We need a three-pole AC contactor for panel builders who switch motors and heaters from control cabinets. It has to carry 32 A at 400 V, 50 Hz, start and stop a 15 kW motor, and have one extra normally open contact good for 10 A. Control is 230 V AC. It must still close at 85% of that with the coil hot, stand 110%, hold on no more than 12 VA and not hum. IEC 60947-4-1 applies, and a 12 mm finger must not reach anything live from the front or through the wire entries. Nobody will ever adjust the contacts, so wear has to be allowed for.

It clips on a 35 x 7.5 mm IEC 60715 rail, coming off with less than 20 N at a screwdriver, or goes on a plate with M4 screws. Wires are 1.5 to 6 mm² on the main terminals and 1 to 2.5 mm² on the small ones, with ferrules. Keep it within 65 mm wide, 95 high and 110 deep, because these sit in rows behind shallow doors, and under 600 g, because cabinets are shipped with everything hanging on the rail. An electrician should be able to change a burnt coil with a screwdriver. We also want to sell add-on contact blocks later, so leave a way to fix one on the front and drive it.

Plan on 500,000 a year at a factory cost of about 12 euros. We're a switchgear factory with high-volume tooling, but we don't load metal into moulds, and there is no time on the line to adjust or shim individual units.

# The design

**Getting four poles and a magnet behind one another**

The 65 mm width settles the layout. A clamp that takes a 6 mm² wire on each side of an M4 screw is 11.6 mm wide. With a 12.7 mm bay and a wall between bays, the main poles fall on a 14 mm pitch. Three of them, a narrower bay of 10.3 mm for the 10 A contact and the outer walls make 56 mm. The magnet I need, with its coil, is about 37 mm across its narrowest side. Beside the poles it would bring the width to over 90 mm; below them, the 83 mm height would become about 120. Both break the limits, so the magnet goes behind the contacts and everything moves along one axis, front to back.

That gives two halves. The base holds the rail foot and the magnet. The housing holds the contacts and arc chambers. Two tapping screws join them, and with those out the coil can be changed.

**How far the contacts move, and what that costs the magnet**

Each pole is a bridge that lands on two fixed tips, so it breaks the circuit twice, 3.8 mm at each end. A single break with a flexible lead would need 7.6 mm for the same total gap. With 1.7 mm of overtravel the stroke would grow from 5.5 to 9.3 mm. For the same ampere-turns, pull falls roughly with the square of the gap, so only about a third would remain, and a bigger magnet eats into the 600 g.

The 1.7 mm of overtravel is the allowance for wear. The bridges stop on the tips while the carrier goes on and compresses their springs. Pin play and the give of the magnet's seat take about 0.3 mm. Each main spring has a rate of 70,000 x 0.5⁴ / (8 x 4.5³ x 7) = 0.86 N/mm and is then compressed 6.5 mm, which is 5.6 N a bridge.

The return spring starts at 9 mm x 0.45 N/mm = 4.1 N. When the tips touch, the three main springs add about 13 N at once, and fully shut the load is about 25 N. An AC magnet suits this, because its current is high while the gap is open and drops by itself when shut. That also keeps the holding power low. A DC magnet would need at least a rectifier, and at 12 euros I don't want electronics in it.

The magnet is two E stacks, 48 x 22 x 18 mm, with a 14 mm centre leg. With 3,600 turns the flux density is 230 / (4.44 x 50 x 3,600 x 0.000252) = 1.14 T over the gross section. The two stacks weigh about 200 g, which is why I don't simply make them larger. The winding is 0.16 mm wire; holding current is estimated at 40 mA, so 9.2 VA.

AC pull passes through zero 100 times a second, so a copper ring round part of each outer pole of the fixed core delays some of the flux and keeps the magnet quiet. The centre leg is 0.15 mm short, so that remanence can't hold the armature after switch-off. The outer poles are ground after riveting, so nobody has to shim them. A cross pin carries the fixed core in two rubber cushions, with 0.8 mm of room behind it for the closing blow.

**The current path**

The main strips are brass, 8 x 1.5 mm at the neck: 32 / 12 = 2.7 A/mm². Brass gives up about 70% of copper's conductivity, but it takes a tapped thread and stiff barbs. The bridges have neither, so they are copper, 6.4 x 1.5 mm, at 3.3 A/mm². Silver tin oxide goes only where the arc stands, as twelve brazed tips of 6 mm, under 4 g in all. That choice serves the cost most. The auxiliary pole uses a phosphor bronze bridge of 4.4 x 0.8 mm and silver nickel tips.

Strips, bridges, shields and rings come off progressive dies. Since we don't load metal into moulds, the strips are pushed into slots in the housing. The barbs make a main neck 8.5 mm wide in an 8.1 mm slot. The terminal screw's end stands in a blind well behind the strip, even when fully open, so a pull on the wire can't draw the strip out.

**Keeping the arc in and fingers out**

Walls part the poles. Floors on the moving carrier shut the chambers off from the magnet, and curtains round its towers shut them off from the front. A steel U round each main break draws the arc outward and cools it. Gas leaves through a 4.5 mm hole into a flue toward the terminal bay, away from the operator, and a baffle on the guard keeps the jet off the terminal.

The same guards cover the screws. At each main wire entry an apron and a central tongue leave two ways a little over 4 mm wide. The guard's screwdriver tubes narrow to 6.2 mm, so a terminal screw's head stops there before its thread runs out.

**Plastics**

Base and housing are PA6-GF30 V0, for stiffness and flame resistance near arcs and warm terminals. Carrier and bobbin are PBT-GF30 V0, which takes up little water and so helps the sliding fits keep their play. Cover and guards are unfilled PA6 V0, since their snaps must bend. All are injection moulded with half a degree of draft on most walls; slides form the strip slots, the winding room and the undersides of the hooks.

The carrier runs on four shoes in grooved posts of the housing. Its red coupling stands out at the front below two hooks, on which an add-on block can slide, and a red flag sinks when the contactor closes.

**The foot**

A fixed hook takes the rail's upper lip and a sprung acetal latch the lower. The recess is 35.4 mm for a 35 mm rail. The latch spring has a rate of 2.4 N/mm and is compressed 3.4 mm at rest and 6.1 mm when drawn down: 14.6 N, before friction. Two M4 holes, one a slot, serve plate mounting.

**Bought parts and assembly**

Terminal screws with captive lifting clamps, tapping screws, rivets and pins are bought.

The sprung latch goes into the base first. The fixed core, with rings, pin and cushions, drops in from the front, followed by the wound bobbin and the return spring. Separately, the carrier gets its bridges, springs and armature and slides into the housing after the arc shields. Strips go in from both ends, then their screws. The head closes onto the base, two screws are driven, and guards and cover snap on. No station adjusts anything.

**Check against the brief**

- Size: met. 56 mm wide of 65, 86 high (88.7 with the latch drawn down) of 95, 96.5 deep, or 99 from the panel when on the rail, of 110.
- Mass: met, about 500 g of 600.
- Rail and plate: met by the sizes. Release force: 14.6 N calculated, friction to be tested.
- 32 A, 15 kW duty and the 10 A contact: current densities are moderate; temperature rise, breaking capacity and wear are to be tested.
- Closing at 85%, hot: to be tested, and the weakest point. I estimate 6 N of pull against 4.8 N of spring and friction at the start. When the tips touch, with 1.7 mm still to go, the load jumps to about 20 N; the pull there must be worked out before release. More margin means a heavier magnet or weaker return.
- 110% voltage: to be tested. Estimated recoil is 0.7 mm of the 0.8 available; the coil's temperature rise is still to be calculated.
- Holding power: estimated 9 VA, to be tested.
- Hum: to be tested. It depends on the ground poles meeting within a few hundredths of a millimetre.
- Wires: 6 mm² with its ferrule (3.9 mm) has about 4.0 mm beside the screw. That leaves 0.1 mm, so it is to be tested; 10 mm² won't fit. Beside each small screw there is about 2.6 mm for 2.5 mm² with its ferrule, which is to be tested.
- Finger safety: to be tested. At the wire entries I estimate that the test finger stays only 0.8 mm from live metal, so the tolerances of guard, housing and strip have to be added up first. IEC 60947-4-1: to be tested.
- Coil change: met, with a screwdriver alone, but the middle pole's wires and the upper wires of the outer poles have to come off as well as the coil's, because they pass in front of the two housing screws and the coil's terminal screws. Add-on block: hooks and coupling are there, but it isn't shown that the magnet has the pull to drive one; that needs the block's spring load.
- No metal in moulds, no adjustment: met.
- Cost: not costed. Small silver tips, a plain AC coil, barbs and snaps serve it.

One more compromise: the terminal threads are only 0.75 diameters long on M4 and 0.69 on M3.5, because they are drawn from the strip. At 1.2 Nm an M4 screw pulls with about 1.2 / (0.2 x 0.004) = 1,500 N, or 40 MPa over a 4 mm cylinder 3 mm long. Brass bears that, but repeated tightening needs a test.

design.py (build123d, millimetres) builds the pieces and their assembly, and ends with product, the parts list, where each made piece names the folder of its shop programs. Its other words: bodies: what moves as one, the first standing still; joins: how the copies of a body hold; joints: a tree, each at 0 in the pose drawn; after: joints that move first; flexible: thin and springy; stops: copies that meet at the end of a range; followers: pushed along until they touch; springs: their two ends; order: each copy with the way it comes from, and how far; show: about six seconds of the product at work; stands: false if it is held, hung or bolted down; mounted: what a wall, door or bench holds; pushed: stays until it is moved on; in_place: wound, tied or threaded where it sits; yearly: how many are made in a year; spec: the ratings, loads, sizes and flows of such a product; tools: tool points with their payload; harnesses: wires and cables with their ends, holds and runs, cut to length. Part 1 of 2:

FILE: design.py
"""Three-pole AC contactor, 32 A, with one normally open 10 A auxiliary pole and a 230 V coil.

The mouldings share one datum, the middle of the mounting face, but the bobbin's x counts from the magnet's axis: x to the right, y up, z toward the operator.
A pair of numbers is mostly a span (from, to), sometimes a size along two axes.
"""
from types import SimpleNamespace

from build123d import *


WIDTH, HEIGHT = 56, 83
WALL, THIN, DRAFT, PLAY = 1.8, 1.2, 0.5, 0.2
EDGE_R, PUNCH_R, BLEND = 0.8, 0.5, 0.3
SNUG, TOOTH, TOOTH_L = 0.1, 0.25, 1  # play of the stampings in their slots, and their barbs, which bite into the walls
SIDE, END = WIDTH / 2, HEIGHT / 2
AXIS_X, PITCH, AUX_X = -5.8, 14, 21  # middle pole, magnet and coupling lie on one axis
MAIN_XS = [AXIS_X + i * PITCH for i in (-1, 0, 1)]
BOTH = (1, -1)

# Levels above the mounting face
RAIL_Z, PLATE_Z, COLLAR_Z, TRAY_Z, SEAM_Z = 5, 7, 31.5, 33.5, 45.5
BLOCK_Z, FIN_Z, ROOF_Z, TOP_Z, FACE_Z, HOOK_Z = 55, 83, 88, 89.8, 91.5, 96.5

# Contacts and terminals
BREAK, OVERTRAVEL = 3.8, 1.7
STROKE = BREAK + OVERTRAVEL
STRIP_Z, TIP_H, CROWN, TIP_Y, NOSE_Y, TOOTH_Y, PAD_Y = 67.5, 1.2, 0.2, 9, 5.5, 16.3, 17.5
BRIDGE_Z = STRIP_Z + 2 * TIP_H + BREAK
BRIDGE_L, EAR, EAR_L, SEAT_T, SEAT_COLLAR = 25, 0.7, 2.4, 0.4, 0.8
# Terminal screws with captive self-lifting clamps, for IEC 60999 conductors: M4 to 2 x 6 mm2, M3.5 to 2 x 2.5 mm2, with ferrules.
# They open by so many turns; then the head meets a stop, so high over the strip.
M4 = SimpleNamespace(d=4, pitch=0.7, length=12, head=8, head_h=3.1, neck=3.2, clamp=(11.6, 8), clamp_t=1.2, lip=0.5,
                     collar=1.5, turns=6, stop=9)
M35 = SimpleNamespace(d=3.5, pitch=0.6, length=9, head=7, head_h=2.6, neck=2.8, clamp=(8.4, 7), clamp_t=1, lip=0.4,
                      collar=1.2, turns=5, stop=6.8)
RIDGE = 0.2
ST29 = SimpleNamespace(d=2.9, length=9.5, head=5.5, head_h=2.4, pilot=2.4, hole=3.2)
MAIN = SimpleNamespace(bay=12.7, channel=12.7, screw=M4, screw_y=26, end=31.5, pad=11.6, neck=8, strip_t=1.5, tip=6, vent_z=77,
                       bridge=6.4, bridge_t=1.5, peg=3.2, peg_h=0.8, spring=5, wire=0.5, coils=7, free=15.5)
AUX = SimpleNamespace(bay=10.3, channel=9.5, screw=M35, screw_y=21, end=26.5, pad=9.6, neck=6, strip_t=1.2, tip=4, vent_z=69.2,
                      bridge=4.4, bridge_t=0.8, peg=2.8, peg_h=0.45, spring=3.6, wire=0.3, coils=8, free=16)
MAIN_SPRING_Z, AUX_SPRING_Z = BRIDGE_Z + MAIN.bridge_t + SEAT_T, BRIDGE_Z + AUX.bridge_t
POLES = [(x, MAIN) for x in MAIN_XS] + [(AUX_X, AUX)]
SHIELD_W, SHIELD_T, SHIELD_Y, SHIELD_Z, SHIELD_TOOTH, VENT_D = 12.4, 0.8, (6.5, 15.1), (70, 79), 0.3, 4.5

# Housing
CHAMBER_Y, BAY_Y = 15.25, 16.8  # the two faces of the arc chambers' end walls
CELL_Y, CELL_Z, CURTAIN_Y = 17.4, (57.5, 64.8), (4.15, 5.75)  # where the carrier shuts the chambers, behind and in front
ROOM_Z, WELL_Z, LEDGE_Z, ROOM_X = 63.3, 56.6, 73, 26.4
TUNNEL_Z = STRIP_Z + TIP_H + 2 * PLAY
GUIDE_X, GUIDE_Y = (9.7, 14.4), 20.3
FLUES = [(4.4, 5.9), (5.9, 5.9), (5.9, 4.4)]  # to each side of a main pole, narrower under the beads
BLOCK_X, SHORT_FIN_Y = 17.3, 38.2
SCREW_Y, SCREW_Z, ACCESS_D = 35.3, 48.5, 6.2  # housing screws and coil screws
BOSS_D, SPIGOT_D, SPIGOT_H, LUG_Y = 6.5, 4.8, 1, 40
BEAD_X, BEAD_Z, BEAD_Y, BARB, LEG_T = 19.45, 81, 23.2, 0.5, 1.4  # snaps of cover and guards
CATCH_Z, KEY, KEY_Y = BEAD_Z - PLAY, 1.5, 21.1

# Cover and finger guards
FACE_X, COVER_Y, GUARD_Y, GUARD_R, SKIRT_Z, SEAM = 27.6, 20.2, 32.3, 8, 76, 0.15
HOLE_D, TUBE_D, SCALLOP_D, SCALLOP_Y = 6.8, 8.3, 7.6, 31.5
BAFFLE_Y, APRON_Y, APRON_Z, TONGUE_W, TONGUE_Z = (19.1, 20.3), (30.7, 32.2), 72, 3.8, 65
OPENING, PAWL_WINDOW, PAWL_Y = (18.4, 10.2), (6.4, 7), 10.1
HOOK_X, HOOK_Y, HOOK_STOP_Y, HOOK_LIP, HOOK_SLOT, TRACK = (5, 8.8), 14.2, 7.7, 1.6, 2.5, 0.3
MARKER_W, MARKER_Y = 22, (-6.9, -13.8)
FLAG_X, FLAG, FLAG_R, FLAG_Z = 10.7, 6.2, (1, 2.4), 89.4

# Carrier
JAW_W, JAW_L, JAW_GAP, JAW_Z, JAW_SLOT, JAW_SLOT_Z = 11.2, 7.7, 4.4, 96.5, 8, (93.6, 95)
RIB_W, WEB_T = 12.8, 3
WEB_Z, TOWER_Y, WINDOW_Z, NARROW_H, POST_H = 80, 4, 86, 3, 1.5
TOWER_PLAY, FLOOR_PLAY, FLOOR_Z, LEAD_IN = 0.45, 0.3, (63.2, 64.5), 0.5  # the plays count from the chambers' mouths
SHROUD_Y, CHEEK_Y, SHOE_X, SHOE_Y = 16, 7, (11.2, 12.9), 18.6

# Magnet
STACK, CORE_L, CORE_H, YOKE, CENTRE_LEG, OUTER_LEG, AIR_GAP = 18, 48, 22, 7, 14, 7, 0.15
CORE_CHAMFER, CORE_FLOAT, CORE_RECOIL = 4, 0.5, 0.8
CORE_Z = PLATE_Z + CORE_FLOAT
RECOIL_Z = CORE_Z - CORE_RECOIL
POLE_Z = CORE_Z + CORE_H
ARMATURE_Z = POLE_Z + STROKE + CORE_H
PIN_D, PIN_L, CROSS_PIN_L, PIN_WALL, PIN_SLOT, PIN_GRIP, PIN_UP = 3, 24, 32, 0.6, 0.36, 0.08, 3.5
RIVET_D, RIVET_HEAD, RIVET_HEAD_H, YOKE_RIVET_Y, LEG_RIVET_Z = 1.6, 2.8, 1, 11, 13
RIVETS = [(s * y, z) for s in BOTH for y, z in ((YOKE_RIVET_Y, PIN_UP), ((CORE_L - OUTER_LEG) / 2, LEG_RIVET_Z))]
RING_W, RING_T, RING_SLOT, SHADED = 1.4, 1.2, 2, 4
RING_Y, RING_WINDOW, RING_LIP = (CORE_L - SHADED) / 2, (STACK + 1, SHADED + PLAY), 0.4
RING = [size + 2 * RING_W for size in RING_WINDOW]
RING_SLOT_W = RING_W + PLAY
RING_SLOT_YS = [s * (RING_Y - (SHADED + RING_SLOT_W) / 2) for s in BOTH]
BOBBIN_Z, FLANGE_T, FLANGE = (14.8, 36.5), 1.5, (36.6, 32.6)
FORMER, FORMER_T, FORMER_R, BUILD = (21.6, 17.6), 1, 1.5, 7.1
FLARE = 0.15  # of the winding room, by its draft
WINDING_ROOM = (BOBBIN_Z[0] + FLANGE_T - FLARE, BOBBIN_Z[1] - FLANGE_T + FLARE)
TURNS, COIL_WIRE, COIL_VOLTS, COIL_AMPS = 3600, 0.16, 230, 0.04  # 1.2 T in the centre leg; about 115 VA closing, 9 VA holding
CUSHION = (8, 7, 8.7)  # squeezed by a tenth between base and bobbin
BULGE = 1  # room for that in the pocket
CUSHION_X = (STACK + CUSHION[0]) / 2
RETURN = SimpleNamespace(spring=26.4, wire=1.1, coils=2, free=22.5)
RETURN_L = ARMATURE_Z - YOKE - BOBBIN_Z[1]
TERMINAL_Z, TERMINAL_T, TERMINAL_PAD = 39.5, 1.2, (8.2, 7.6)
PAD_Z, CRADLE_W, CRADLE_Y, ENTRY_H = TERMINAL_Z + TERMINAL_T, 11.4, (29.8, 31.3), 3.2
TAIL_W, TAIL_Y, BARRIER_Y, BARRIER_Z = 3, 24, 19.4, 44.5
LEAD_Y, LEAD_Z, LEAD_WINDOW = 14.4, 30, (20.5, 26.5)
FRAME_Y, FRAME_RIB, FRAME_RIB_X, ENTRY_W, FOOT_W, HUMP_Y = (-29.3, 39.4), 8.5, 16.3, 8.8, 6, 28
BAR_W = 2 * PITCH - ENTRY_W  # between the coil wire entries

# Base
WAIST_Y, GROOVE_Y, GROOVE_DEPTH = 19, (9.5, 15.3), 1.7
SIDE_WINDOW_Y, SIDE_WINDOW_Z = (13.4, 19.2), (35.5, 41.5)
PANEL_X, PANEL_D, PANEL_SLOT, PANEL_SLOT_Y = 20, 4.8, 13.2, 32  # M4 panel screws on 40 x 63 to 71
# Rail foot for the IEC 60715 hat rail 35 x 7.5
RAIL_RECESS, RAIL_SLOT, RAIL_REACH, RAIL_HOOK_Y = 35.4, 1.3, 1.6, 19.3
RAIL_TOP = RAIL_HOOK_Y + RAIL_REACH
RAIL_BOTTOM = RAIL_TOP - RAIL_RECESS
RAIL_SEAT_X, RELIEF_Y, WEDGE_Y, WEDGE_Z, BEVEL_Z = 23.5, -17, 23, 1.5, 3.5  # the seat is relieved at both ends
LATCH_X, LATCH_TRAVEL, LATCH_HEAD_X, LATCH_HEAD_L, LATCH_REACH, LIP = 8.5, 2.7, 10, 2.4, 2.4, 1.5
LATCH_HEAD_Y = RAIL_BOTTOM - LATCH_HEAD_L
ARM_Y, ABUTMENT_Y, SHOULDER_Y, EYE_Y, EYE, TAB_Y = -24, -30, -35, -41.4, (6.4, 2.2), -44.5
LATCH = SimpleNamespace(spring=3.5, wire=0.55, coils=13, free=16.5, z=3)
POCKET_Z, ABUTMENT_L, ABUTMENT_Z, NOSE_Z = LATCH.z - (LATCH.spring + PLAY) / 2, 2.5, 2.3, (2.9, 3.4)
ARM_T, ARM_GAP, BARB_L = 1.4, 1.4, 3

CUT = Mode.SUBTRACT
ON_BASE = (Align.CENTER, Align.CENTER, Align.MIN)


def span(size, middle=0):
    return middle - size / 2, middle + size / 2


def side(sign, first, last, middle=0):
    return middle + sign * first, middle + sign * last


def block(x, y, z, mode=Mode.ADD, along="z", r=0, draft=DRAFT):
    """Extrudes a rectangle through the span named by along, narrowing by the draft as it goes."""
    plane, u, v, (start, stop) = {"x": (Plane.YZ, y, z, x), "y": (Plane.ZX, z, x, y), "z": (Plane.XY, x, y, z)}[along]
    with BuildPart(mode=Mode.PRIVATE) as prism:
        with BuildSketch() as outline:
            Rectangle(abs(u[1] - u[0]), abs(v[1] - v[0]))
            if r:
                fillet(outline.vertices(), r)
        extrude(amount=abs(stop - start), taper=draft)
    origin = plane.from_local_coords((sum(u) / 2, sum(v) / 2, start))
    add(Plane(origin, plane.x_dir, plane.z_dir * (stop - start)) * prism.part, mode=mode)


def boss(x, y, d, z, mode=Mode.ADD):
    """Extrudes a circle through the span z, narrowing by the draft as it goes."""
    with BuildPart(mode=Mode.PRIVATE) as cone:
        with BuildSketch():
            Circle(d / 2)
        extrude(amount=abs(z[1] - z[0]), taper=DRAFT)
    add(Plane((x, y, z[0]), z_dir=(0, 0, z[1] - z[0])) * cone.part, mode=mode)


def make_base():
    with BuildPart() as base:
        # mounting plate, waist and collar
        block(span(WIDTH), span(HEIGHT), (PLATE_Z + 0.5, 0), r=EDGE_R)
        block(span(WIDTH), span(2 * HUMP_Y + 2), (PLATE_Z + 0.5, COLLAR_Z - 0.5), draft=0)
        block(span(WIDTH), span(HEIGHT), (COLLAR_Z - 0.5, SEAM_Z), r=EDGE_R)
        for sx in BOTH:
            for sy in BOTH:
                block(side(sx, SIDE - GROOVE_DEPTH, WIDTH), side(sy, *GROOVE_Y), (0, COLLAR_Z - 1), CUT)
                block(side(sx, SIDE, SIDE - 2 * WALL), side(sy, *SIDE_WINDOW_Y), SIDE_WINDOW_Z, CUT, "x")
            # the fourth bay is open down to the plate, for the screwdriver
            block((BLOCK_X, SIDE - WALL - PLAY), side(sx, AUX.end, HEIGHT), (SEAM_Z, COLLAR_Z - 2), CUT)
        block((-SIDE + WALL + PLAY, AUX_X), (-MAIN.end, -HEIGHT), (SEAM_Z, COLLAR_Z - 2), CUT)
        # tray and magnet well
        inside = SIDE - WALL - PLAY
        block(span(2 * inside), span(2 * (AUX.end - WALL)), (SEAM_Z, TRAY_Z), CUT)
        block((-inside, BLOCK_X - WALL), (WALL - MAIN.end, END - WALL), (SEAM_Z, TRAY_Z), CUT)
        block(span(2 * (inside - GROOVE_DEPTH + PLAY)), span(2 * (WAIST_Y - WALL)), (TRAY_Z, PLATE_Z), CUT, r=EDGE_R)
        block(span(2 * (inside - PLAY)), span(2 * (GROOVE_Y[0] - WALL)), (TRAY_Z, PLATE_Z), CUT, r=EDGE_R)
        block(span(FLANGE[0] - 2 * WALL, AXIS_X), span(2 * (HUMP_Y - WALL)), (TRAY_Z, PLATE_Z), CUT, r=EDGE_R)
        # room behind the core, which recoils on its cushions as the magnet closes
        block(span(STACK + 2 * THIN, AXIS_X), span(CORE_L), (PLATE_Z, RECOIL_Z), CUT, r=EDGE_R)
        # coil wire entries, and notches that locate the bobbin's bar and feet
        block(span(2 * PITCH + ENTRY_W, AXIS_X), (SCREW_Y, HEIGHT), (SEAM_Z, PAD_Z), CUT)
        block(span(BAR_W + 2 * PLAY, AXIS_X), (SCREW_Y, HEIGHT), (SEAM_Z, BOBBIN_Z[1] - FLANGE_T - PLAY), CUT)
        block(span(2 * WALL, AXIS_X), (1 - MAIN.end, -SCREW_Y), (COLLAR_Z - 0.5, SEAM_Z))
        for s in BOTH:
            block(span(FOOT_W + 2 * PLAY, AXIS_X + s * PITCH), (-HUMP_Y, -HEIGHT), (SEAM_Z, BOBBIN_Z[1] - FLANGE_T - PLAY), CUT)
            boss(AXIS_X + s * PITCH, SCREW_Y, M35.d + 1, (TRAY_Z, COLLAR_Z + 1), CUT)  # clears the coil screw's end
            # cushion pockets, whose ends guide the core
            pocket = CUSHION_X + CUSHION[0] / 2 + PLAY
            top = BOBBIN_Z[0] - 1
            block(side(s, STACK / 2 + PLAY, pocket + THIN, AXIS_X), span(CUSHION[1] + BULGE + 2 * (PLAY + THIN)), (RECOIL_Z, top))
            block(side(s, 0, pocket, AXIS_X), span(CUSHION[1] + BULGE + PLAY), (top, PLATE_Z), CUT)
            # screw bosses with spigots for the housing
            boss(AXIS_X, s * SCREW_Y, BOSS_D, (COLLAR_Z - 0.5, SEAM_Z))
            boss(AXIS_X, s * SCREW_Y, SPIGOT_D, (SEAM_Z, SEAM_Z + SPIGOT_H))
            boss(AXIS_X, s * SCREW_Y, ST29.pilot, (SEAM_Z + SPIGOT_H, TRAY_Z), CUT)
        # the waist is drawn in from both sides, round the magnet well
        for sx in BOTH:
            for sy in BOTH:
                for inner_x, inner_y in ((0, HUMP_Y), (AXIS_X + sx * FLANGE[0] / 2, WAIST_Y)):
                    block((sx * SIDE, inner_x), side(sy, inner_y, HEIGHT), (PLATE_Z, COLLAR_Z), CUT, "x", EDGE_R)
        # rail recess with its fixed hook, the bevel that swings past the lower lip, and the relieved ends
        lip_z = RAIL_Z - RAIL_SLOT
        with BuildSketch(Plane.YZ):
            Polygon((RELIEF_Y, 0), (RAIL_HOOK_Y, 0), (RAIL_HOOK_Y, lip_z - 0.5), (RAIL_HOOK_Y + BLEND, lip_z),
                    (RAIL_TOP, lip_z), (RAIL_TOP, RAIL_Z), (RAIL_BOTTOM, RAIL_Z), (RAIL_BOTTOM, BEVEL_Z), align=None)
        extrude(amount=RAIL_SEAT_X, both=True, mode=CUT)
        with BuildSketch(Plane.YZ.offset(RAIL_SEAT_X), Plane.YZ.offset(-SIDE)):
            Polygon((RELIEF_Y, 0), (RAIL_HOOK_Y, 0), (RAIL_HOOK_Y, WEDGE_Z), (WEDGE_Y, lip_z),
                    (WEDGE_Y, RAIL_Z), (RELIEF_Y, RAIL_Z), align=None)
        extrude(amount=SIDE - RAIL_SEAT_X, mode=CUT)
        block(span(2 * LATCH_X), span(2 * HEIGHT), (0, RAIL_Z), CUT)
        # latch way: lips, stop for the head, shoulders for the barbs, spring abutment
        for s in BOTH:
            block(side(s, LATCH_X - LIP, LATCH_X + 1), (RAIL_BOTTOM, ABUTMENT_Y), (WALL, 0))
        block(span(2 * (LATCH_HEAD_X + PLAY)), (0, LATCH_HEAD_Y - LATCH_TRAVEL), (0, RAIL_Z), CUT)
        block(span(2 * LATCH_HEAD_X), (SHOULDER_Y, -HEIGHT), (0, RAIL_Z), CUT)
        block(span(LATCH.spring), (ABUTMENT_Y, ABUTMENT_Y - ABUTMENT_L), (RAIL_Z, ABUTMENT_Z))
        block(span(EYE[0] + 3), (SHOULDER_Y - 1, -HEIGHT), (0, PLATE_Z + 1), CUT, r=EDGE_R)
        # the plate is cored from behind, with walls round the panel screws
        for s in BOTH:
            block(side(s, LATCH_X + WALL, SIDE - WALL), (WEDGE_Y + WALL, END - WALL), (0, RAIL_Z), CUT, r=EDGE_R)
            for x, rim in (((LATCH_HEAD_X + WALL, PANEL_X - WALL / 2), EDGE_R), ((PANEL_X + WALL / 2, SIDE - WALL), WALL)):
                block(side(s, *x), (RELIEF_Y - rim, WALL - END), (0, RAIL_Z), CUT, r=EDGE_R)
        block(span(PANEL_D + 2 * THIN, PANEL_X), (WEDGE_Y + 1, END - 1), (RAIL_Z, 0))
        block(span(PANEL_D + 2 * THIN, -PANEL_X), (PANEL_D / 2 + THIN - SCREW_Y, 1 - END), (RAIL_Z, 0))
        with BuildSketch():
            with Locations((PANEL_X, PANEL_SLOT_Y)):
                SlotOverall(PANEL_SLOT, PANEL_D, rotation=90)
        extrude(amount=PLATE_Z + 1, taper=DRAFT, mode=CUT)
        boss(-PANEL_X, -SCREW_Y, PANEL_D, (0, PLATE_Z + 1), CUT)
    return base.part


def bay(x, end, width, back, floor):
    """Cuts a terminal bay that is drafted toward the front and toward its mouth."""
    with BuildPart(mode=Mode.PRIVATE) as room:
        with BuildSketch():
            Trapezoid(width, END + 1 - back, 90 - DRAFT, align=(Align.CENTER, Align.MIN))
        extrude(amount=TOP_Z - floor, taper=DRAFT)
    add(Plane((x, end * (END + 1), TOP_Z), (end, 0, 0), (0, 0, -1)) * room.part, mode=CUT)


def make_housing():
    with BuildPart() as housing:
        block(span(WIDTH), span(HEIGHT), (SEAM_Z, FIN_Z))
        block(span(WIDTH), span(2 * GUARD_Y), (SEAM_Z, TOP_Z))
        # the shoulders follow the inside of the guards
        with BuildSketch(Plane.YZ):
            with Locations((0, FIN_Z)):
                Rectangle(HEIGHT, GUARD_R, align=(Align.CENTER, Align.MIN))
            add(guard_section(FACE_Z - TOP_Z), mode=CUT)
        extrude(amount=SIDE, both=True, mode=CUT)
        for s in BOTH:
            for x, pole in POLES:
                bay(x, s, pole.bay, pole.end - 2 * PLAY, SEAM_Z - 1)
                bay(x, s, pole.bay, BAY_Y, LEDGE_Z)
                # the channel keeps the clamp square over its whole lift, and its back stops the wires
                bay(x, s, pole.channel, pole.screw_y - pole.screw.clamp[1] / 2 - 3 * PLAY, STRIP_Z - PLAY)
        # the three inner fins are shorter below; all fins have blended front edges
        block((MAIN_XS[0], AUX_X), (-SHORT_FIN_Y, -HEIGHT), (FIN_Z, SEAM_Z), CUT)
        fin_edges = housing.edges().filter_by_position(Axis.Z, *span(0.01, FIN_Z))
        fillet([edge for edge in fin_edges if abs(edge.center().Y) > GUARD_Y], BLEND)
        # hood over the coil terminals, and the lug for the lower screw
        block((WALL - SIDE, BLOCK_X), (MAIN.end - 1, END), (SEAM_Z, BLOCK_Z))
        block(span(PITCH, AXIS_X), (1 - MAIN.end, -LUG_Y), (SEAM_Z, SCREW_Z), r=EDGE_R)
        boss(AXIS_X, SCREW_Y, ACCESS_D, (BLOCK_Z, SCREW_Z), CUT)
        for s in BOTH:
            block(side(s, ACCESS_D / 2 + WALL, PITCH + MAIN.bay / 2, AXIS_X), (MAIN.end, END - WALL), (SEAM_Z, BLOCK_Z - WALL), CUT)
            block(span(ENTRY_W, AXIS_X + s * PITCH), (MAIN.end - 1, END - 1), (BLOCK_Z - 1, PAD_Z + M35.stop))  # screw stop
            boss(AXIS_X + s * PITCH, SCREW_Y, ACCESS_D, (BLOCK_Z, SEAM_Z), CUT)
            boss(AXIS_X, s * SCREW_Y, ST29.hole, (SCREW_Z, SEAM_Z), CUT)
            boss(AXIS_X, s * SCREW_Y, SPIGOT_D + PLAY, (SEAM_Z, SEAM_Z + SPIGOT_H), CUT)
        # magnet room, and the walls that carry the arc chambers back round the carrier's floors
        block(span(2 * ROOM_X), span(2 * (AUX.end - WALL)), (SEAM_Z, ROOM_Z), CUT)
        block((-ROOM_X, MAIN_XS[2] + MAIN.bay / 2), span(2 * (MAIN.end - WALL)), (SEAM_Z, ROOM_Z), CUT)
        block(span(2 * ROOM_X + 1), span(2 * (CELL_Y + WALL)), (ROOM_Z, CELL_Z[0]))
        for x, pole in POLES:
            screw, underside = pole.screw, STRIP_Z - pole.strip_t
            bore, collar, rim = screw.d + 2 * PLAY, screw.d + pole.strip_t + 2 * PLAY, underside - screw.collar - PLAY
            block(span(pole.bay, x), span(2 * CHAMBER_Y), (CELL_Z[0], ROOF_Z), CUT)
            block(span(pole.bay, x), span(2 * CELL_Y), CELL_Z, CUT)
            for s in BOTH:
                # slot for the strip, with ways for its collar and its tip
                block(span(pole.pad + SNUG, x), side(s, GUARD_Y, PAD_Y), (underside, STRIP_Z + SNUG), CUT, draft=0)
                block(span(pole.neck + SNUG, x), side(s, pole.end, TIP_Y), (underside, STRIP_Z + SNUG), CUT, draft=0)
                block(span(collar, x), side(s, pole.end, pole.screw_y - collar / 2), (rim, STRIP_Z), CUT, "y")
                block(span(pole.tip + 2 * PLAY, x), side(s, BAFFLE_Y[1] + 2, TIP_Y), (STRIP_Z, TUNNEL_Z), CUT, draft=0)
                # open or shut, the screw's end stands in a blind well and locks the strip against the wire's pull
                block(span(bore + 2 * THIN, x), side(s, pole.screw_y - bore / 2 - THIN, pole.end - 0.5), (ROOM_Z, WELL_Z - THIN), r=EDGE_R)
                boss(x, s * pole.screw_y, bore, (underside, WELL_Z), CUT)
                # vent through the end wall
                block(span(bore + 2 * PLAY, x), side(s, TIP_Y, CELL_Y - SNUG), (CELL_Z[1], pole.vent_z), CUT)
        # the flue behind each main vent is shut off from the terminal by the guard's baffle, which its lips hold
        for x, (left, right) in zip(MAIN_XS, FLUES):
            for s in BOTH:
                block((x - left, x + right), side(s, BAY_Y + PLAY, BAFFLE_Y[1] + SNUG), (LEDGE_Z, TUNNEL_Z), CUT)
                block(span(M4.d + 3 * PLAY, x), side(s, BAFFLE_Y[0], MAIN.screw_y), (LEDGE_Z, STRIP_Z), CUT)
        # curtains embrace the towers' tops over the whole stroke, and so shut the chambers off from the front
        for s in BOTH:
            block(span(2 * ROOM_X), side(s, *CURTAIN_Y), (ROOF_Z, SHIELD_Z[1]))
        # slit for the carrier's web, and four grooved posts that guide its shoes
        block((MAIN_XS[0], AUX_X), span(WEB_T + 4 * PLAY), (CELL_Z[0], WEB_Z + 2 * PLAY), CUT)
        for sx in BOTH:
            for sy in BOTH:
                block(side(sx, *GUIDE_X, AXIS_X), side(sy, CELL_Y + SNUG, GUIDE_Y), (ROOM_Z, SEAM_Z))
            block(side(sx, SHOE_X[0] - SNUG, SHOE_X[1] + SNUG, AXIS_X), span(2 * SHOE_Y + 0.5), (SEAM_Z, CELL_Z[0]), CUT)
        # at each coil terminal a tongue keeps fingers out, and a peg shuts the pocket and holds the tail down
        for s in BOTH:
            block(span(ENTRY_W - 2 * PLAY, AXIS_X + s * PITCH), (END - WALL, END - WALL + THIN), (SEAM_Z, PAD_Z + ENTRY_H))
            block(span(TAIL_W, AXIS_X + s * PITCH), CRADLE_Y, (SEAM_Z, PAD_Z + SNUG))
        # seats of the arc shields
        for x in MAIN_XS:
            for s in BOTH:
                block(span(THIN, x), side(s, CHAMBER_Y - THIN, CHAMBER_Y + PLAY), (ROOF_Z, SHIELD_Z[1]))
                for sx in BOTH:
                    block(side(sx, SHIELD_W / 2 - SHIELD_T, SHIELD_W / 2 + 0.4, x),
                          side(s, SHIELD_Y[0] - THIN, SHIELD_Y[0] + 0.1), (ROOF_Z, SHIELD_Z[0]))
        # openings for the coupling and the flag
        block(span(JAW_W + 2 * PLAY, AXIS_X), span(JAW_L + 2 * PLAY), (ROOF_Z, TOP_Z), CUT)
        block(span(RIB_W + 3 * PLAY, AXIS_X), span(WEB_T + 2 * PLAY), (WEB_Z, TOP_Z), CUT)
        block(span(FLAG + 4 * PLAY, FLAG_X), span(FLAG + 4 * PLAY), (ROOF_Z, TOP_Z), CUT)
        for s in BOTH:
            block(side(s, OPENING[0] / 2 - 1, OPENING[0] / 2, AXIS_X), span(OPENING[1]), (TOP_Z, TOP_Z - EDGE_R), CUT)
        # beads under which cover and guards snap, and notches that key the guards
        for sx in BOTH:
            block(span(2 * PITCH, AXIS_X), span(KEY + PLAY, sx * KEY_Y), (TOP_Z, TOP_Z - KEY - PLAY), CUT)
            for sy in BOTH:
                block(side(sx, BEAD_X, BEAD_X + THIN, AXIS_X), side(sy, BAY_Y - 0.5, BEAD_Y), (BEAD_Z, BEAD_Z + THIN))
    return housing.part


def guard_section(inset=0):
    """The rounded front of the contactor, seen from the side."""
    with BuildSketch(mode=Mode.PRIVATE) as section:
        with Locations((0, FACE_Z - inset)):
            RectangleRounded(2 * (GUARD_Y - inset), 4 * GUARD_R, GUARD_R - inset, align=(Align.CENTER, Align.MAX))
    return section.sketch


def snap_legs(y):
    """A pair of barbed legs over the span y"""
    outer, foot = BEAD_X - 0.1, CATCH_Z - 2
    with BuildPart(mode=Mode.PRIVATE) as legs:
        with BuildSketch(Plane.XZ):
            Polygon((outer - LEG_T - 0.1, TOP_Z), (outer - LEG_T, foot), (outer - PLAY, foot), (outer + BARB + 0.1, CATCH_Z - 0.4),
                    (outer + BARB + 0.1, CATCH_Z), (outer, CATCH_Z), (outer, TOP_Z), align=None)
        extrude(amount=abs(y[1] - y[0]) / 2, both=True)
        mirror(about=Plane.YZ)
        block(span(WIDTH), span(abs(y[1] - y[0])), (TOP_Z, foot), Mode.INTERSECT)
    add(Pos(AXIS_X, sum(y) / 2) * legs.part)


def make_cover():
    with BuildPart() as cover:
        with Locations((0, 0, TOP_Z)):
            Box(2 * FACE_X, 2 * COVER_Y, FACE_Z - TOP_Z, align=ON_BASE)
        chamfer(cover.edges().group_by(Axis.Z)[-1].filter_by(Axis.Y), EDGE_R)
        # track and hooks for an add-on block
        for s in BOTH:
            block(span(TRACK, AXIS_X + s * (OPENING[0] - TRACK) / 2), (0, COVER_Y), (FACE_Z, FACE_Z - PLAY), CUT, draft=0)
            block(side(s, *HOOK_X, AXIS_X), (OPENING[1] / 2, HOOK_Y), (FACE_Z, HOOK_Z), r=BLEND)
            block(side(s, HOOK_X[1] - HOOK_LIP, OPENING[0] / 2, AXIS_X), (HOOK_Y, HOOK_STOP_Y), (FACE_Z, FACE_Z + HOOK_SLOT), CUT, "y")
        # marker plate on its hollow foot
        block(span(OPENING[0] - 2 * PLAY, AXIS_X), (-OPENING[1] / 2, MARKER_Y[1]), (FACE_Z, HOOK_Z))
        block(span(MARKER_W, AXIS_X), MARKER_Y, (FACE_Z + HOOK_SLOT, HOOK_Z), r=BLEND)
        block(span(OPENING[0] - 2 * (WALL + PLAY), AXIS_X), (MARKER_Y[0], MARKER_Y[1] + WALL), (TOP_Z, HOOK_Z - WALL), CUT, r=EDGE_R)
        # windows for the flag, the coupling and the add-on block's pawl
        with BuildSketch(Plane.XY.offset(TOP_Z)):
            with Locations((FLAG_X, 0)):
                half, (small, large) = FLAG / 2, FLAG_R
                add(rounded_outline([(-half, -half, small), (half, -half, small), (half, half, large), (-half, half, small)]))
            with Locations((AXIS_X, 0)):
                Rectangle(*OPENING)
            with Locations((AXIS_X, PAWL_Y)):
                Rectangle(*PAWL_WINDOW)
        extrude(amount=FACE_Z - TOP_Z, mode=CUT)
        with Locations(*[(AUX_X, s * AUX.screw_y, FACE_Z) for s in BOTH]):
            CounterSinkHole(HOLE_D / 2, HOLE_D / 2 + BLEND, counter_sink_angle=90)
        for s in BOTH:
            snap_legs(side(s, BAY_Y + PLAY, COVER_Y - 0.4))
    return cover.part


def make_upper_guard():
    skin, edge = FACE_Z - TOP_Z, COVER_Y + SEAM
    with BuildPart() as guard:
        with BuildSketch(Plane.YZ):
            add(guard_section())
            with Locations((edge, FIN_Z + SEAM)):
                Rectangle(GUARD_Y, GUARD_Y, align=Align.MIN, mode=Mode.INTERSECT)
        extrude(amount=FACE_X, both=True)
        draft(guard.faces().filter_by(Axis.X), Plane.XY.offset(TOP_Z), DRAFT)
        chamfer(guard.faces().sort_by(Axis.Z)[-1].edges().filter_by(Axis.Y), EDGE_R)
        with BuildSketch(Plane.YZ):
            add(guard_section(skin))
        extrude(amount=SIDE, both=True, mode=CUT)
        # skirts between the fins, screwdriver tubes, and the trough over the panel screw
        for x in MAIN_XS:
            block(span(MAIN.bay - 4 * PLAY, x), (GUARD_Y - skin, GUARD_Y), (FIN_Z + SEAM, SKIRT_Z))
            # apron and tongue leave two wire ways that no finger enters; the baffle keeps arc gas off the terminal
            block(span(MAIN.bay - 5 * PLAY, x), APRON_Y, (SKIRT_Z, APRON_Z))
            block(span(TONGUE_W, x), APRON_Y, (SKIRT_Z, TONGUE_Z))
            block(span(HOLE_D - 1, x), (BAFFLE_Y[0] - SNUG, BAFFLE_Y[1] + SNUG), (TOP_Z, STRIP_Z + PLAY))
        with BuildPart():
            for x in MAIN_XS:
                boss(x, MAIN.screw_y, TUBE_D, (TOP_Z + PLAY, STRIP_Z + M4.stop))
                block(span(HOLE_D - 1, x), (MAIN.screw_y, GUARD_Y - 1), (TOP_Z, STRIP_Z + M4.stop))
                block(span(WEB_T, x), (BAFFLE_Y[0], MAIN.screw_y), (TOP_Z, STRIP_Z + M4.stop))
            boss(AUX_X, AUX.screw_y, TUBE_D, (TOP_Z, STRIP_Z + M35.stop))
            boss(AUX_X, SCALLOP_Y, AUX.bay - 4 * PLAY, (TOP_Z + PLAY, SKIRT_Z))
            with BuildSketch(Plane.YZ):
                add(guard_section(2 * PLAY))
            extrude(amount=FACE_X, both=True, mode=Mode.INTERSECT)
        boss(AUX_X, SCALLOP_Y, SCALLOP_D, (FACE_Z, SKIRT_Z), CUT)
        for x, pole in POLES:
            stop = STRIP_Z + pole.screw.stop
            boss(x, pole.screw_y, HOLE_D, (FACE_Z + 1, stop + THIN), CUT)
            boss(x, pole.screw_y, ACCESS_D, (stop + THIN, stop), CUT)  # the narrow end keeps the screw in its thread
        chamfer(guard.edges().filter_by(GeomType.CIRCLE).group_by(Axis.Z)[-1], BLEND)
        snap_legs((edge, BEAD_Y - 0.4))
        for s in BOTH:
            block(span(2 * KEY, AXIS_X + s * PITCH / 2), span(KEY, KEY_Y), (TOP_Z, TOP_Z - KEY))
    return guard.part


def make_lower_guard():
    with BuildPart() as guard:
        add(make_upper_guard())
        mirror(about=Plane.XZ, mode=Mode.REPLACE)
    return guard.part


def make_carrier():
    with BuildPart() as carrier:
        # one half, drafted from the parting plane: web, the armature's seat and cheeks, and the shoes that carry its weight
        block((MAIN_XS[0], AUX_X), (0, WEB_T / 2), (ARMATURE_Z, WEB_Z), along="y")
        block(span(MAIN.bay - 2 * TOWER_PLAY, AXIS_X), (0, SHROUD_Y), (ARMATURE_Z, ARMATURE_Z + WALL), along="y")
        for s in BOTH:
            block(side(s, STACK / 2 + PLAY, SHOE_X[1], AXIS_X), (0, CHEEK_Y), (ARMATURE_Z - YOKE, ARMATURE_Z + WALL), along="y")
            block(side(s, *SHOE_X, AXIS_X), (0, SHOE_Y), (ARMATURE_Z - YOKE, ARMATURE_Z), along="y")
        # a tower for each pole: the bridge enters the wide part of its window and drops into the narrow part
        for x, pole in POLES:
            wide = pole.bridge + 2 * (EAR + PLAY)
            block(span(pole.bay - 2 * TOWER_PLAY, x), (0, TOWER_Y), (ARMATURE_Z, ROOF_Z), along="y")
            block(span(wide, x), (TOWER_Y, 0), (BRIDGE_Z + NARROW_H, WINDOW_Z), CUT, "y")
            block(span(pole.bridge + 2 * PLAY, x), (TOWER_Y, 0), (BRIDGE_Z, WINDOW_Z - 1), CUT, "y")
            block(span(wide, x), (TOWER_Y, WALL / 2), (ARMATURE_Z + WALL, BRIDGE_Z - WALL), CUT, "y", EDGE_R)
            # the arc chamber's floor, which stays between the partitions over the whole stroke
            block(span(pole.bay - 2 * FLOOR_PLAY, x), (0, CELL_Y - FLOOR_PLAY), FLOOR_Z, along="y")
        chamfer(carrier.edges().filter_by_position(Axis.Z, WINDOW_Z + 1, ROOF_Z).group_by(Axis.Y)[-1], BLEND)
        # coupling with its ribs and T-slot, and the flag
        block(span(JAW_W, AXIS_X), (0, JAW_L / 2), (ROOF_Z - 1, JAW_Z), along="y", r=BLEND)
        block(span(RIB_W, AXIS_X), (0, WEB_T / 2), (ROOF_Z - 1, JAW_Z), along="y")
        block(span(JAW_SLOT, AXIS_X), (TOWER_Y, 0), JAW_SLOT_Z, CUT, "y")
        block(span(JAW_GAP, AXIS_X), (TOWER_Y, 0), (JAW_SLOT_Z[1] - 1, JAW_Z + 1), CUT, "y")
        block(span(FLAG, FLAG_X), (0, FLAG / 2), (ROOF_Z - 1, FLAG_Z), along="y")
        flag_top = carrier.faces().sort_by_distance((FLAG_X, FLAG / 4, FLAG_Z))[0]
        chamfer(flag_top.edges().sort_by(Axis.Y)[1:], BLEND)
        mirror(about=Plane.XZ)
        block(span(JAW_GAP - PLAY, AXIS_X), span(JAW_L - 2 * THIN), (JAW_SLOT_Z[1], ROOF_Z), CUT)
        for x, pole in POLES:
            boss(x, 0, pole.spring - 2 * pole.wire - PLAY, (WINDOW_Z, WINDOW_Z - POST_H))
        with Locations((AXIS_X, 0, ARMATURE_Z - PIN_UP)):
            Cylinder((PIN_D + PLAY) / 2, WIDTH, rotation=(0, 90, 0), mode=CUT)  # the pin passes freely, grooves and all
    return carrier.part


def make_bobbin():
    rear, front = BOBBIN_Z
    under, window = front - FLANGE_T, RING[0] / 2 + BLEND
    with BuildPart() as bobbin:
        # spool and frame
        block(span(FLANGE[0]), span(FLANGE[1]), (rear + FLANGE_T, rear), r=BUILD)
        block(span(FORMER[0]), span(FORMER[1]), (rear, under), r=FORMER_R, draft=0)
        block(span(FLANGE[0]), FRAME_Y, (under, front), r=EDGE_R)
        for s in BOTH:
            for sy in BOTH:
                block(side(s, FLANGE[0] / 2, 0), side(sy, FORMER[1] / 2 - FLARE, FLANGE[1] / 2 + 1), WINDING_ROOM, CUT, "x")
            # terminal pocket, a rest for the tail, and a barrier between tail and magnet
            block(span(CRADLE_W, s * PITCH), (CRADLE_Y[0], FRAME_Y[1]), (under, SEAM_Z - PLAY))
            block(span(2 * TAIL_W - PLAY, s * (PITCH + PLAY)), (LEAD_WINDOW[1] - PLAY, HUMP_Y), (front, TERMINAL_Z))
            block(side(s, window, PITCH - TAIL_W / 2 - SNUG), (BARRIER_Y, CRADLE_Y[1] - PLAY), (front, BARRIER_Z))
            # rib and foot that hold the magnet down
            block(span(THIN, s * FRAME_RIB_X), (THIN - MAIN.end, CRADLE_Y[1] - PLAY), (front, front + FRAME_RIB))
            block(span(FOOT_W, s * PITCH), (PLAY - MAIN.end, 1 - HUMP_Y), (under, front))
            block(span(FOOT_W, s * PITCH), (PLAY - MAIN.end, WALL - MAIN.end), (under, SEAM_Z))
        # label bar between the coil terminals
        block(span(BAR_W), (FRAME_Y[1] - BLEND, END - PLAY), (under, SEAM_Z))
        # window for the screw boss, spring seat and bore
        block(span(2 * BOSS_D), (HUMP_Y + 2, FRAME_Y[1] - 2 * PLAY), (front, under), CUT, r=EDGE_R)
        boss(0, 0, RETURN.spring + 2 * (PLAY + THIN), (front, front + FLANGE_T))
        boss(0, 0, RETURN.spring + 2 * PLAY, (front + FLANGE_T, front), CUT)
        block(span(STACK + 4 * PLAY), span(CENTRE_LEG + 4 * PLAY), (front, rear), CUT)
        # where the armature runs the bore is wider, and has a lead-in
        mouth = [size - 2 * FORMER_T for size in FORMER]
        block(*map(span, mouth), (front, POLE_Z - 1), CUT)
        with BuildSketch(Plane.XY.offset(front)):
            Rectangle(mouth[0] + 2 * LEAD_IN, mouth[1] + 2 * LEAD_IN)
        extrude(amount=-FLANGE_T, taper=30, mode=CUT)
        for s in BOTH:
            # windows for the outer legs and the coil's leads
            block(span(2 * window - PLAY), side(s, FLANGE[1] / 2, HUMP_Y - WALL), (front, under), CUT, r=EDGE_R)
            block(span(TAIL_W, s * PITCH), LEAD_WINDOW, (TERMINAL_Z, under), CUT)
            # room for the clamp; the seat grips the pad's barbs, and takes the screw's torque and, by the collar, the wire's pull
            block(span(ENTRY_W, s * PITCH), (CRADLE_Y[1], END), (SEAM_Z, PAD_Z - PLAY), CUT)
            block(span(TERMINAL_PAD[0] + SNUG, s * PITCH), (CRADLE_Y[1] + SNUG, END), (PAD_Z, TERMINAL_Z), CUT)
            block(span(TAIL_W + 2 * PLAY, s * PITCH), (HUMP_Y + 1, SCREW_Y), (SEAM_Z, TERMINAL_Z), CUT)
            boss(s * PITCH, SCREW_Y, M35.d + TERMINAL_T, (TERMINAL_Z, under), CUT)
    return bobbin.part


def make_winding():
    with BuildPart() as winding:
        with BuildSketch():
            RectangleRounded(FORMER[0] + 2 * BUILD, FORMER[1] + 2 * BUILD, FORMER_R + BUILD)
            RectangleRounded(*FORMER, FORMER_R, mode=CUT)
        extrude(amount=BOBBIN_Z[1] - BOBBIN_Z[0] - 2 * FLANGE_T)
    return winding.part


def make_armature(stock=0):
    """The riveted E stack, legs toward +z, with grinding stock on the poles if asked for."""
    window = (CORE_L - CENTRE_LEG) / 2 - OUTER_LEG
    with BuildPart() as stack:
        with BuildSketch(Plane.YZ) as sheet:
            Rectangle(CORE_L, CORE_H + stock, align=(Align.CENTER, Align.MIN))
            chamfer(sheet.vertices().group_by(Axis.Y)[0], CORE_CHAMFER)
            with Locations(*[(s * (CENTRE_LEG + window) / 2, YOKE) for s in BOTH]):
                RectangleRounded(window, CORE_H, PUNCH_R, align=(Align.CENTER, Align.MIN), mode=CUT)
            with Locations(*RIVETS):
                Circle(RIVET_D / 2 + 0.05, mode=CUT)
            with Locations((0, PIN_UP)):
                Circle(PIN_D / 2, mode=CUT)
        extrude(amount=STACK / 2, both=True)
    return stack.part


def core_blank(stock=0):
    """The fixed core before its rings are staked."""
    with BuildPart() as core:
        add(make_armature(stock))
        with BuildSketch(Plane.YZ):
            with Locations((0, CORE_H + stock - AIR_GAP)):  # gap against remanence
                Rectangle(CENTRE_LEG + 1, 1, align=(Align.CENTER, Align.MIN))
            with Locations(*[(y, CORE_H - RING_SLOT) for y in RING_SLOT_YS]):
                Rectangle(RING_SLOT_W, 2 * RING_SLOT, align=(Align.CENTER, Align.MIN))
        extrude(amount=STACK / 2, both=True, mode=CUT)
    return core.part


def make_fixed_core():
    with BuildPart() as core:
        add(core_blank())
        # the slots' edges are staked down over the rings
        with BuildSketch(Plane.YZ):
            with Locations(*[(y, CORE_H) for y in RING_SLOT_YS]):
                Rectangle(RING_SLOT_W + 2 * RING_LIP, 2 * RING_LIP)
        extrude(amount=STACK / 4, both=True, mode=CUT)
        with BuildSketch(Plane.YZ):
            with Locations(*[(y, CORE_H - RING_SLOT + RING_T + RING_LIP / 2) for y in RING_SLOT_YS]):
                with GridLocations(RING_SLOT_W - RING_LIP, 0, 2, 1):
                    Rectangle(RING_LIP, RING_LIP)
        extrude(amount=STACK / 4, both=True)
    return core.part


def make_shading_ring():
    with BuildPart() as ring:
        with BuildSketch():
            RectangleRounded(*RING, RING_W)
            RectangleRounded(*RING_WINDOW, PUNCH_R, mode=CUT)
        extrude(amount=RING_T)
    return ring.part


def make_cushion():
    with BuildPart() as cushion:
        with BuildSketch(Plane.YZ):
            RectangleRounded(CUSHION[1], CUSHION[2], EDGE_R)
            Circle(PIN_D / 2, mode=CUT)
        extrude(amount=CUSHION[0] / 2, both=True)
    return cushion.part


def tapped_collar(screw, thickness):
    """An extruded, tapped hole at the origin of a strip that lies under z = 0."""
    with BuildPart(mode=Mode.PRIVATE) as collar:
        Cylinder((screw.d + thickness) / 2, thickness + screw.collar, align=(Align.CENTER, Align.CENTER, Align.MAX))
    add(collar.part)
    Hole(screw.d / 2)


def rounded_outline(corners):
    """A face from corners (x, y, radius)."""
    with BuildSketch(mode=Mode.PRIVATE) as outline:
        Polygon(*[(x, y) for x, y, _ in corners], align=None)
        for x, y, r in corners:
            if r:
                fillet(outline.vertices().sort_by_distance((x, y, 0))[0], r)
    return outline.sketch


def both_halves(corners):
    return corners + [(-x, y, r) for x, y, r in reversed(corners)]


def tooth(x, y, height=TOOTH):
    """Corners of a barb on the edge x of a stamping that is pushed in toward -y."""
    return [(x, y - TOOTH_L, 0), (x + height, y, 0), (x, y + height / 2, 0)]


def contact_corners(pole):
    nose, barb, shoulder = (y - pole.screw_y for y in (NOSE_Y, TOOTH_Y, PAD_Y))
    return both_halves([(pole.neck / 2, nose, pole.neck / 3), *tooth(pole.neck / 2, barb), (pole.neck / 2, shoulder, BLEND),
                        (pole.pad / 2, shoulder, EDGE_R), (pole.pad / 2, pole.screw.clamp[1] / 2 + 0.5, EDGE_R)])


def make_main_contact(pole=MAIN):
    with BuildPart() as contact:
        extrude(rounded_outline(contact_corners(pole)), amount=-pole.strip_t)
        tapped_collar(pole.screw, pole.strip_t)
    return contact.part


def make_auxiliary_contact():
    return make_main_contact(AUX)


def bridge_corners(pole):
    """Four ears straddle the carrier's tower."""
    x, y, r = pole.bridge / 2, TOWER_Y + PLAY, BLEND
    upper = [(x, y, r), (x + EAR, y, r), (x + EAR, y + EAR_L, 1), (x, y + EAR_L + 1, 1), (x, BRIDGE_L / 2, 0.8 * x)]
    return both_halves([(x, -y, r) for x, y, r in reversed(upper)] + upper)


def make_main_bridge(pole=MAIN):
    with BuildPart() as bridge:
        extrude(rounded_outline(bridge_corners(pole)), amount=pole.bridge_t)
        Cylinder(pole.peg / 2, pole.bridge_t + pole.peg_h, align=ON_BASE)  # half-sheared peg that centres the spring
        Cylinder(pole.peg / 2, pole.peg_h, align=ON_BASE, mode=CUT)
    return bridge.part


def make_auxiliary_bridge():
    return make_main_bridge(AUX)


def make_main_tip(pole=MAIN):
    with BuildPart() as tip:
        with BuildSketch(Plane.XZ):
            with BuildLine():
                Polyline((0, TIP_H), (0, 0), (pole.tip / 2, 0), (pole.tip / 2, TIP_H - CROWN))
                TangentArc((0, TIP_H), (pole.tip / 2, TIP_H - CROWN), tangent=(1, 0))
            make_face()
        revolve(axis=Axis.Z)
    return tip.part


def make_auxiliary_tip():
    return make_main_tip(AUX)


def make_spring_seat():
    with BuildPart() as seat:
        Cylinder(MAIN.bridge / 2 - PLAY, SEAT_T, align=ON_BASE)
        Cylinder((MAIN.peg + PLAY + SEAT_T) / 2, SEAT_T + SEAT_COLLAR, align=ON_BASE)  # drawn collar that centres the spring
        Hole((MAIN.peg + PLAY) / 2)
    return seat.part


def make_arc_shield():
    middle = (SHIELD_Z[1] - SHIELD_Z[0]) / 2
    with BuildPart() as shield:
        with BuildSketch():
            RectangleRounded(SHIELD_W, 2 * SHIELD_Y[1], 2 * SHIELD_T)
            offset(amount=-SHIELD_T, mode=CUT)
            split(bisect_by=Plane.ZX.offset(SHIELD_Y[0]))
        extrude(amount=2 * middle)
        with BuildSketch(*[Plane((s * (SHIELD_W - SHIELD_T) / 2, 0, 0), (0, -1, 0), (1, 0, 0)) for s in BOTH]):
            add(rounded_outline(tooth(-SHIELD_Y[0], -middle, SHIELD_TOOTH)))
        extrude(amount=SHIELD_T / 2, both=True)
        with Locations((0, SHIELD_Y[1], middle)):
            Cylinder(VENT_D / 2, 4 * SHIELD_T, rotation=(90, 0, 0), mode=CUT)
    return shield.part


def make_main_clamp(screw=M4):
    """The screw's captive clamp: turned-down lips keep the strands in, ridges grip them, and bevels lead the wire under."""
    x, y, top = screw.clamp[0] / 2, screw.clamp[1] / 2, screw.lip + screw.clamp_t
    with BuildPart() as clamp:
        with BuildSketch(Plane.XZ):
            Polygon((0, screw.lip), (x - 2 * screw.lip, screw.lip), (x - screw.lip, 0), (x, 0), (x, screw.clamp_t),
                    (x - screw.lip, top), (0, top), align=None)
            mirror(about=Plane.YZ)
        extrude(amount=y, both=True)
        with BuildSketch(Plane.YZ):
            with Locations(*[(s * 0.6 * y, screw.lip) for s in BOTH]):
                RegularPolygon(RIDGE, 4)
        extrude(amount=x - screw.lip, both=True)
        with BuildSketch(Plane.YZ):
            with Locations(*[(s * y, 0) for s in BOTH]):
                RegularPolygon(screw.lip + LEAD_IN, 4)
        extrude(amount=x, both=True, mode=CUT)
        Hole((screw.neck + PLAY) / 2)
    return clamp.part


def make_small_clamp():
    return make_main_clamp(M35)


def terminal_corners():
    x, y = (size / 2 for size in TERMINAL_PAD)
    return both_halves([(TAIL_W / 2, TAIL_Y - SCREW_Y, EDGE_R), (TAIL_W / 2, -y, BLEND), (x, -y, PUNCH_R),
                        *tooth(x, -y / 2), *tooth(x, y / 2 + TOOTH_L), (x, y, PUNCH_R)])

def make_coil_terminal():
    """Its solder tail lies flat on the front of the bobbin, clear of the winding room and the shading ring."""
    with BuildPart() as terminal:
        extrude(rounded_outline(terminal_corners()), amount=-TERMINAL_T)
        tapped_collar(M35, TERMINAL_T)
    return terminal.part


def make_rail_latch():
    nose, top, wing, arm = RAIL_BOTTOM + LATCH_REACH, RAIL_Z - PLAY, LATCH_X - PLAY, LATCH_X - PLAY - ARM_T
    with BuildPart() as latch:
        # head: the rail's lip pushes it aside by the ramp; then the spring wedges the lip against the base
        with BuildSketch(Plane.YZ):
            Polygon((LATCH_HEAD_Y, PLAY), (RAIL_BOTTOM, PLAY), (nose, NOSE_Z[0]), (nose, NOSE_Z[1]),
                    (RAIL_BOTTOM - PLAY, top), (LATCH_HEAD_Y, top), align=None)
        extrude(amount=LATCH_HEAD_X, both=True)
        # plate with two barbed arms that keep the latch in its way
        with BuildSketch(Plane.XY.offset(top)):
            Polygon((0, TAB_Y), (arm - ARM_GAP, TAB_Y), (arm - ARM_GAP, ARM_Y), (arm, ARM_Y), (arm, SHOULDER_Y - BARB_L),
                    (wing - PLAY, SHOULDER_Y - BARB_L), (LATCH_X + BARB, SHOULDER_Y - BARB), (LATCH_X + BARB, SHOULDER_Y),
                    (wing, SHOULDER_Y), (wing, LATCH_HEAD_Y), (0, LATCH_HEAD_Y), align=None)
            mirror(about=Plane.YZ)
        extrude(amount=WALL + SNUG - top)
        # spring pocket, the way for its abutment, and the eye for a screwdriver, which stands out below the body
        block(span(EYE[0] + 2 * THIN), (TAB_Y, LATCH_HEAD_Y + 1), (WALL + SNUG, PLAY))
        block(span(LATCH.spring + 2 * PLAY), (SHOULDER_Y, LATCH_HEAD_Y), (top, POCKET_Z), CUT)
        block(span(LATCH.spring + 2 * PLAY), (-HEIGHT, LATCH_HEAD_Y), (top, ABUTMENT_Z - PLAY), CUT)
        block(span(EYE[0]), span(EYE[1], EYE_Y), (top, 0), CUT, r=0.5)
    return latch.part


def make_spring(spring, length):
    with BuildPart() as coil:
        Cylinder(spring.spring / 2, length, align=ON_BASE)
        Hole(spring.spring / 2 - spring.wire)
    return coil.part


def make_return_spring():
    return make_spring(RETURN, RETURN_L)


def make_main_spring():
    return make_spring(MAIN, WINDOW_Z - MAIN_SPRING_Z)


def make_auxiliary_spring():
    return make_spring(AUX, WINDOW_Z - AUX_SPRING_Z)


def make_latch_spring():
    return make_spring(LATCH, LATCH_HEAD_Y - ABUTMENT_Y)


def make_screw(screw):
    with BuildPart() as part:
        Cylinder(screw.head / 2, screw.head_h, align=ON_BASE)
        fillet(part.edges().sort_by(Axis.Z)[-1], screw.head_h / 2)
        Cylinder(screw.d / 2, screw.length, align=(Align.CENTER, Align.CENTER, Align.MAX))
        with BuildSketch(Plane.XZ, Plane.YZ):
            Polygon((0, 0), (0.55 * screw.d, screw.head_h), (-0.55 * screw.d, screw.head_h), align=None)
        extrude(amount=screw.d / 8, both=True, mode=CUT)
    return part.part


def make_terminal_screw(screw):
    """The clamp turns freely on the neck, and the thread's end lifts it."""
    with BuildPart() as part:
        add(make_screw(screw))
        with BuildSketch():
            Circle(screw.d)
            Circle(screw.neck / 2, mode=CUT)
        extrude(amount=-screw.clamp_t - 2 * SNUG, mode=CUT)
    return part.part


def make_armature_pin():
    """Only the grooved middle third is tight, in the steel of the stack."""
    with BuildPart() as pin:
        Cylinder(PIN_D / 2, PIN_L)
        chamfer(pin.edges().filter_by(GeomType.CIRCLE), BLEND)
        Cylinder((PIN_D + PIN_GRIP) / 2, PIN_L / 3)
        with BuildSketch():
            with PolarLocations(PIN_D / 2, 3):
                RegularPolygon(BLEND, 4)
        extrude(amount=PIN_L / 6, both=True, mode=CUT)
    return pin.part


def make_cross_pin():
    with BuildPart() as pin:
        Cylinder(PIN_D / 2, CROSS_PIN_L)
        chamfer(pin.edges().filter_by(GeomType.CIRCLE), PIN_WALL / 2)
        Hole(PIN_D / 2 - PIN_WALL)
        Box(PIN_D, PIN_SLOT, CROSS_PIN_L, align=(Align.MIN, Align.CENTER, Align.CENTER), mode=CUT)
    return pin.part


def make_rivet():
    with BuildPart() as rivet:
        with BuildSketch(Plane.XZ):
            with BuildLine():
                Polyline((0, RIVET_HEAD_H), (0, -STACK / 2), (RIVET_D / 2, -STACK / 2), (RIVET_D / 2, 0), (RIVET_HEAD / 2, 0))
                TangentArc((0, RIVET_HEAD_H), (RIVET_HEAD / 2, 0), tangent=(1, 0))
            make_face()
        revolve(axis=Axis.Z)
        mirror(about=Plane.XY.offset(-STACK / 2))
    return rivet.part


def point(x=0, y=0, z=0):
    """From the mounting face to the room: the contactor stands upright, its front toward -y."""
    return [x, -z, y - TAB_Y]


def at(x=0, y=0, z=0):
    return Location(point(x, y, z), (90, 0, 0))


def copies(name, first, last):
    return [f"{name}-{n}" for n in range(first, last + 1)]


if __name__ == "__main__":
    main_contact, aux_contact, main_bridge = make_main_contact(), make_auxiliary_contact(), make_main_bridge()
    main_tip, aux_tip, main_spring, seat = make_main_tip(), make_auxiliary_tip(), make_main_spring(), make_spring_seat()
    main_clamp, small_clamp, coil_terminal = make_main_clamp(), make_small_clamp(), make_coil_terminal()
    shield, ring, cushion, rivet = make_arc_shield(), make_shading_ring(), make_cushion(), make_rivet()
    main_screw, small_screw, housing_screw = make_terminal_screw(M4), make_terminal_screw(M35), make_screw(ST29)

    ends, over, across = [Rot(0, 0, 0), Rot(0, 0, 180)], Rot(180, 0, 0), Rot(0, 90, 0)
    main_ends = [at(x) * end for x in MAIN_XS for end in ends]
    aux_ends = [at(AUX_X) * end for end in ends]
    main_terminals = [end * Pos(0, MAIN.screw_y, STRIP_Z) for end in main_ends]
    aux_terminals = [end * Pos(0, AUX.screw_y, STRIP_Z) for end in aux_ends]
    coil_terminals = [at(AXIS_X - s * PITCH, SCREW_Y, PAD_Z) for s in BOTH]
    core_place, armature_place = at(AXIS_X, 0, CORE_Z), at(AXIS_X, 0, ARMATURE_Z) * over
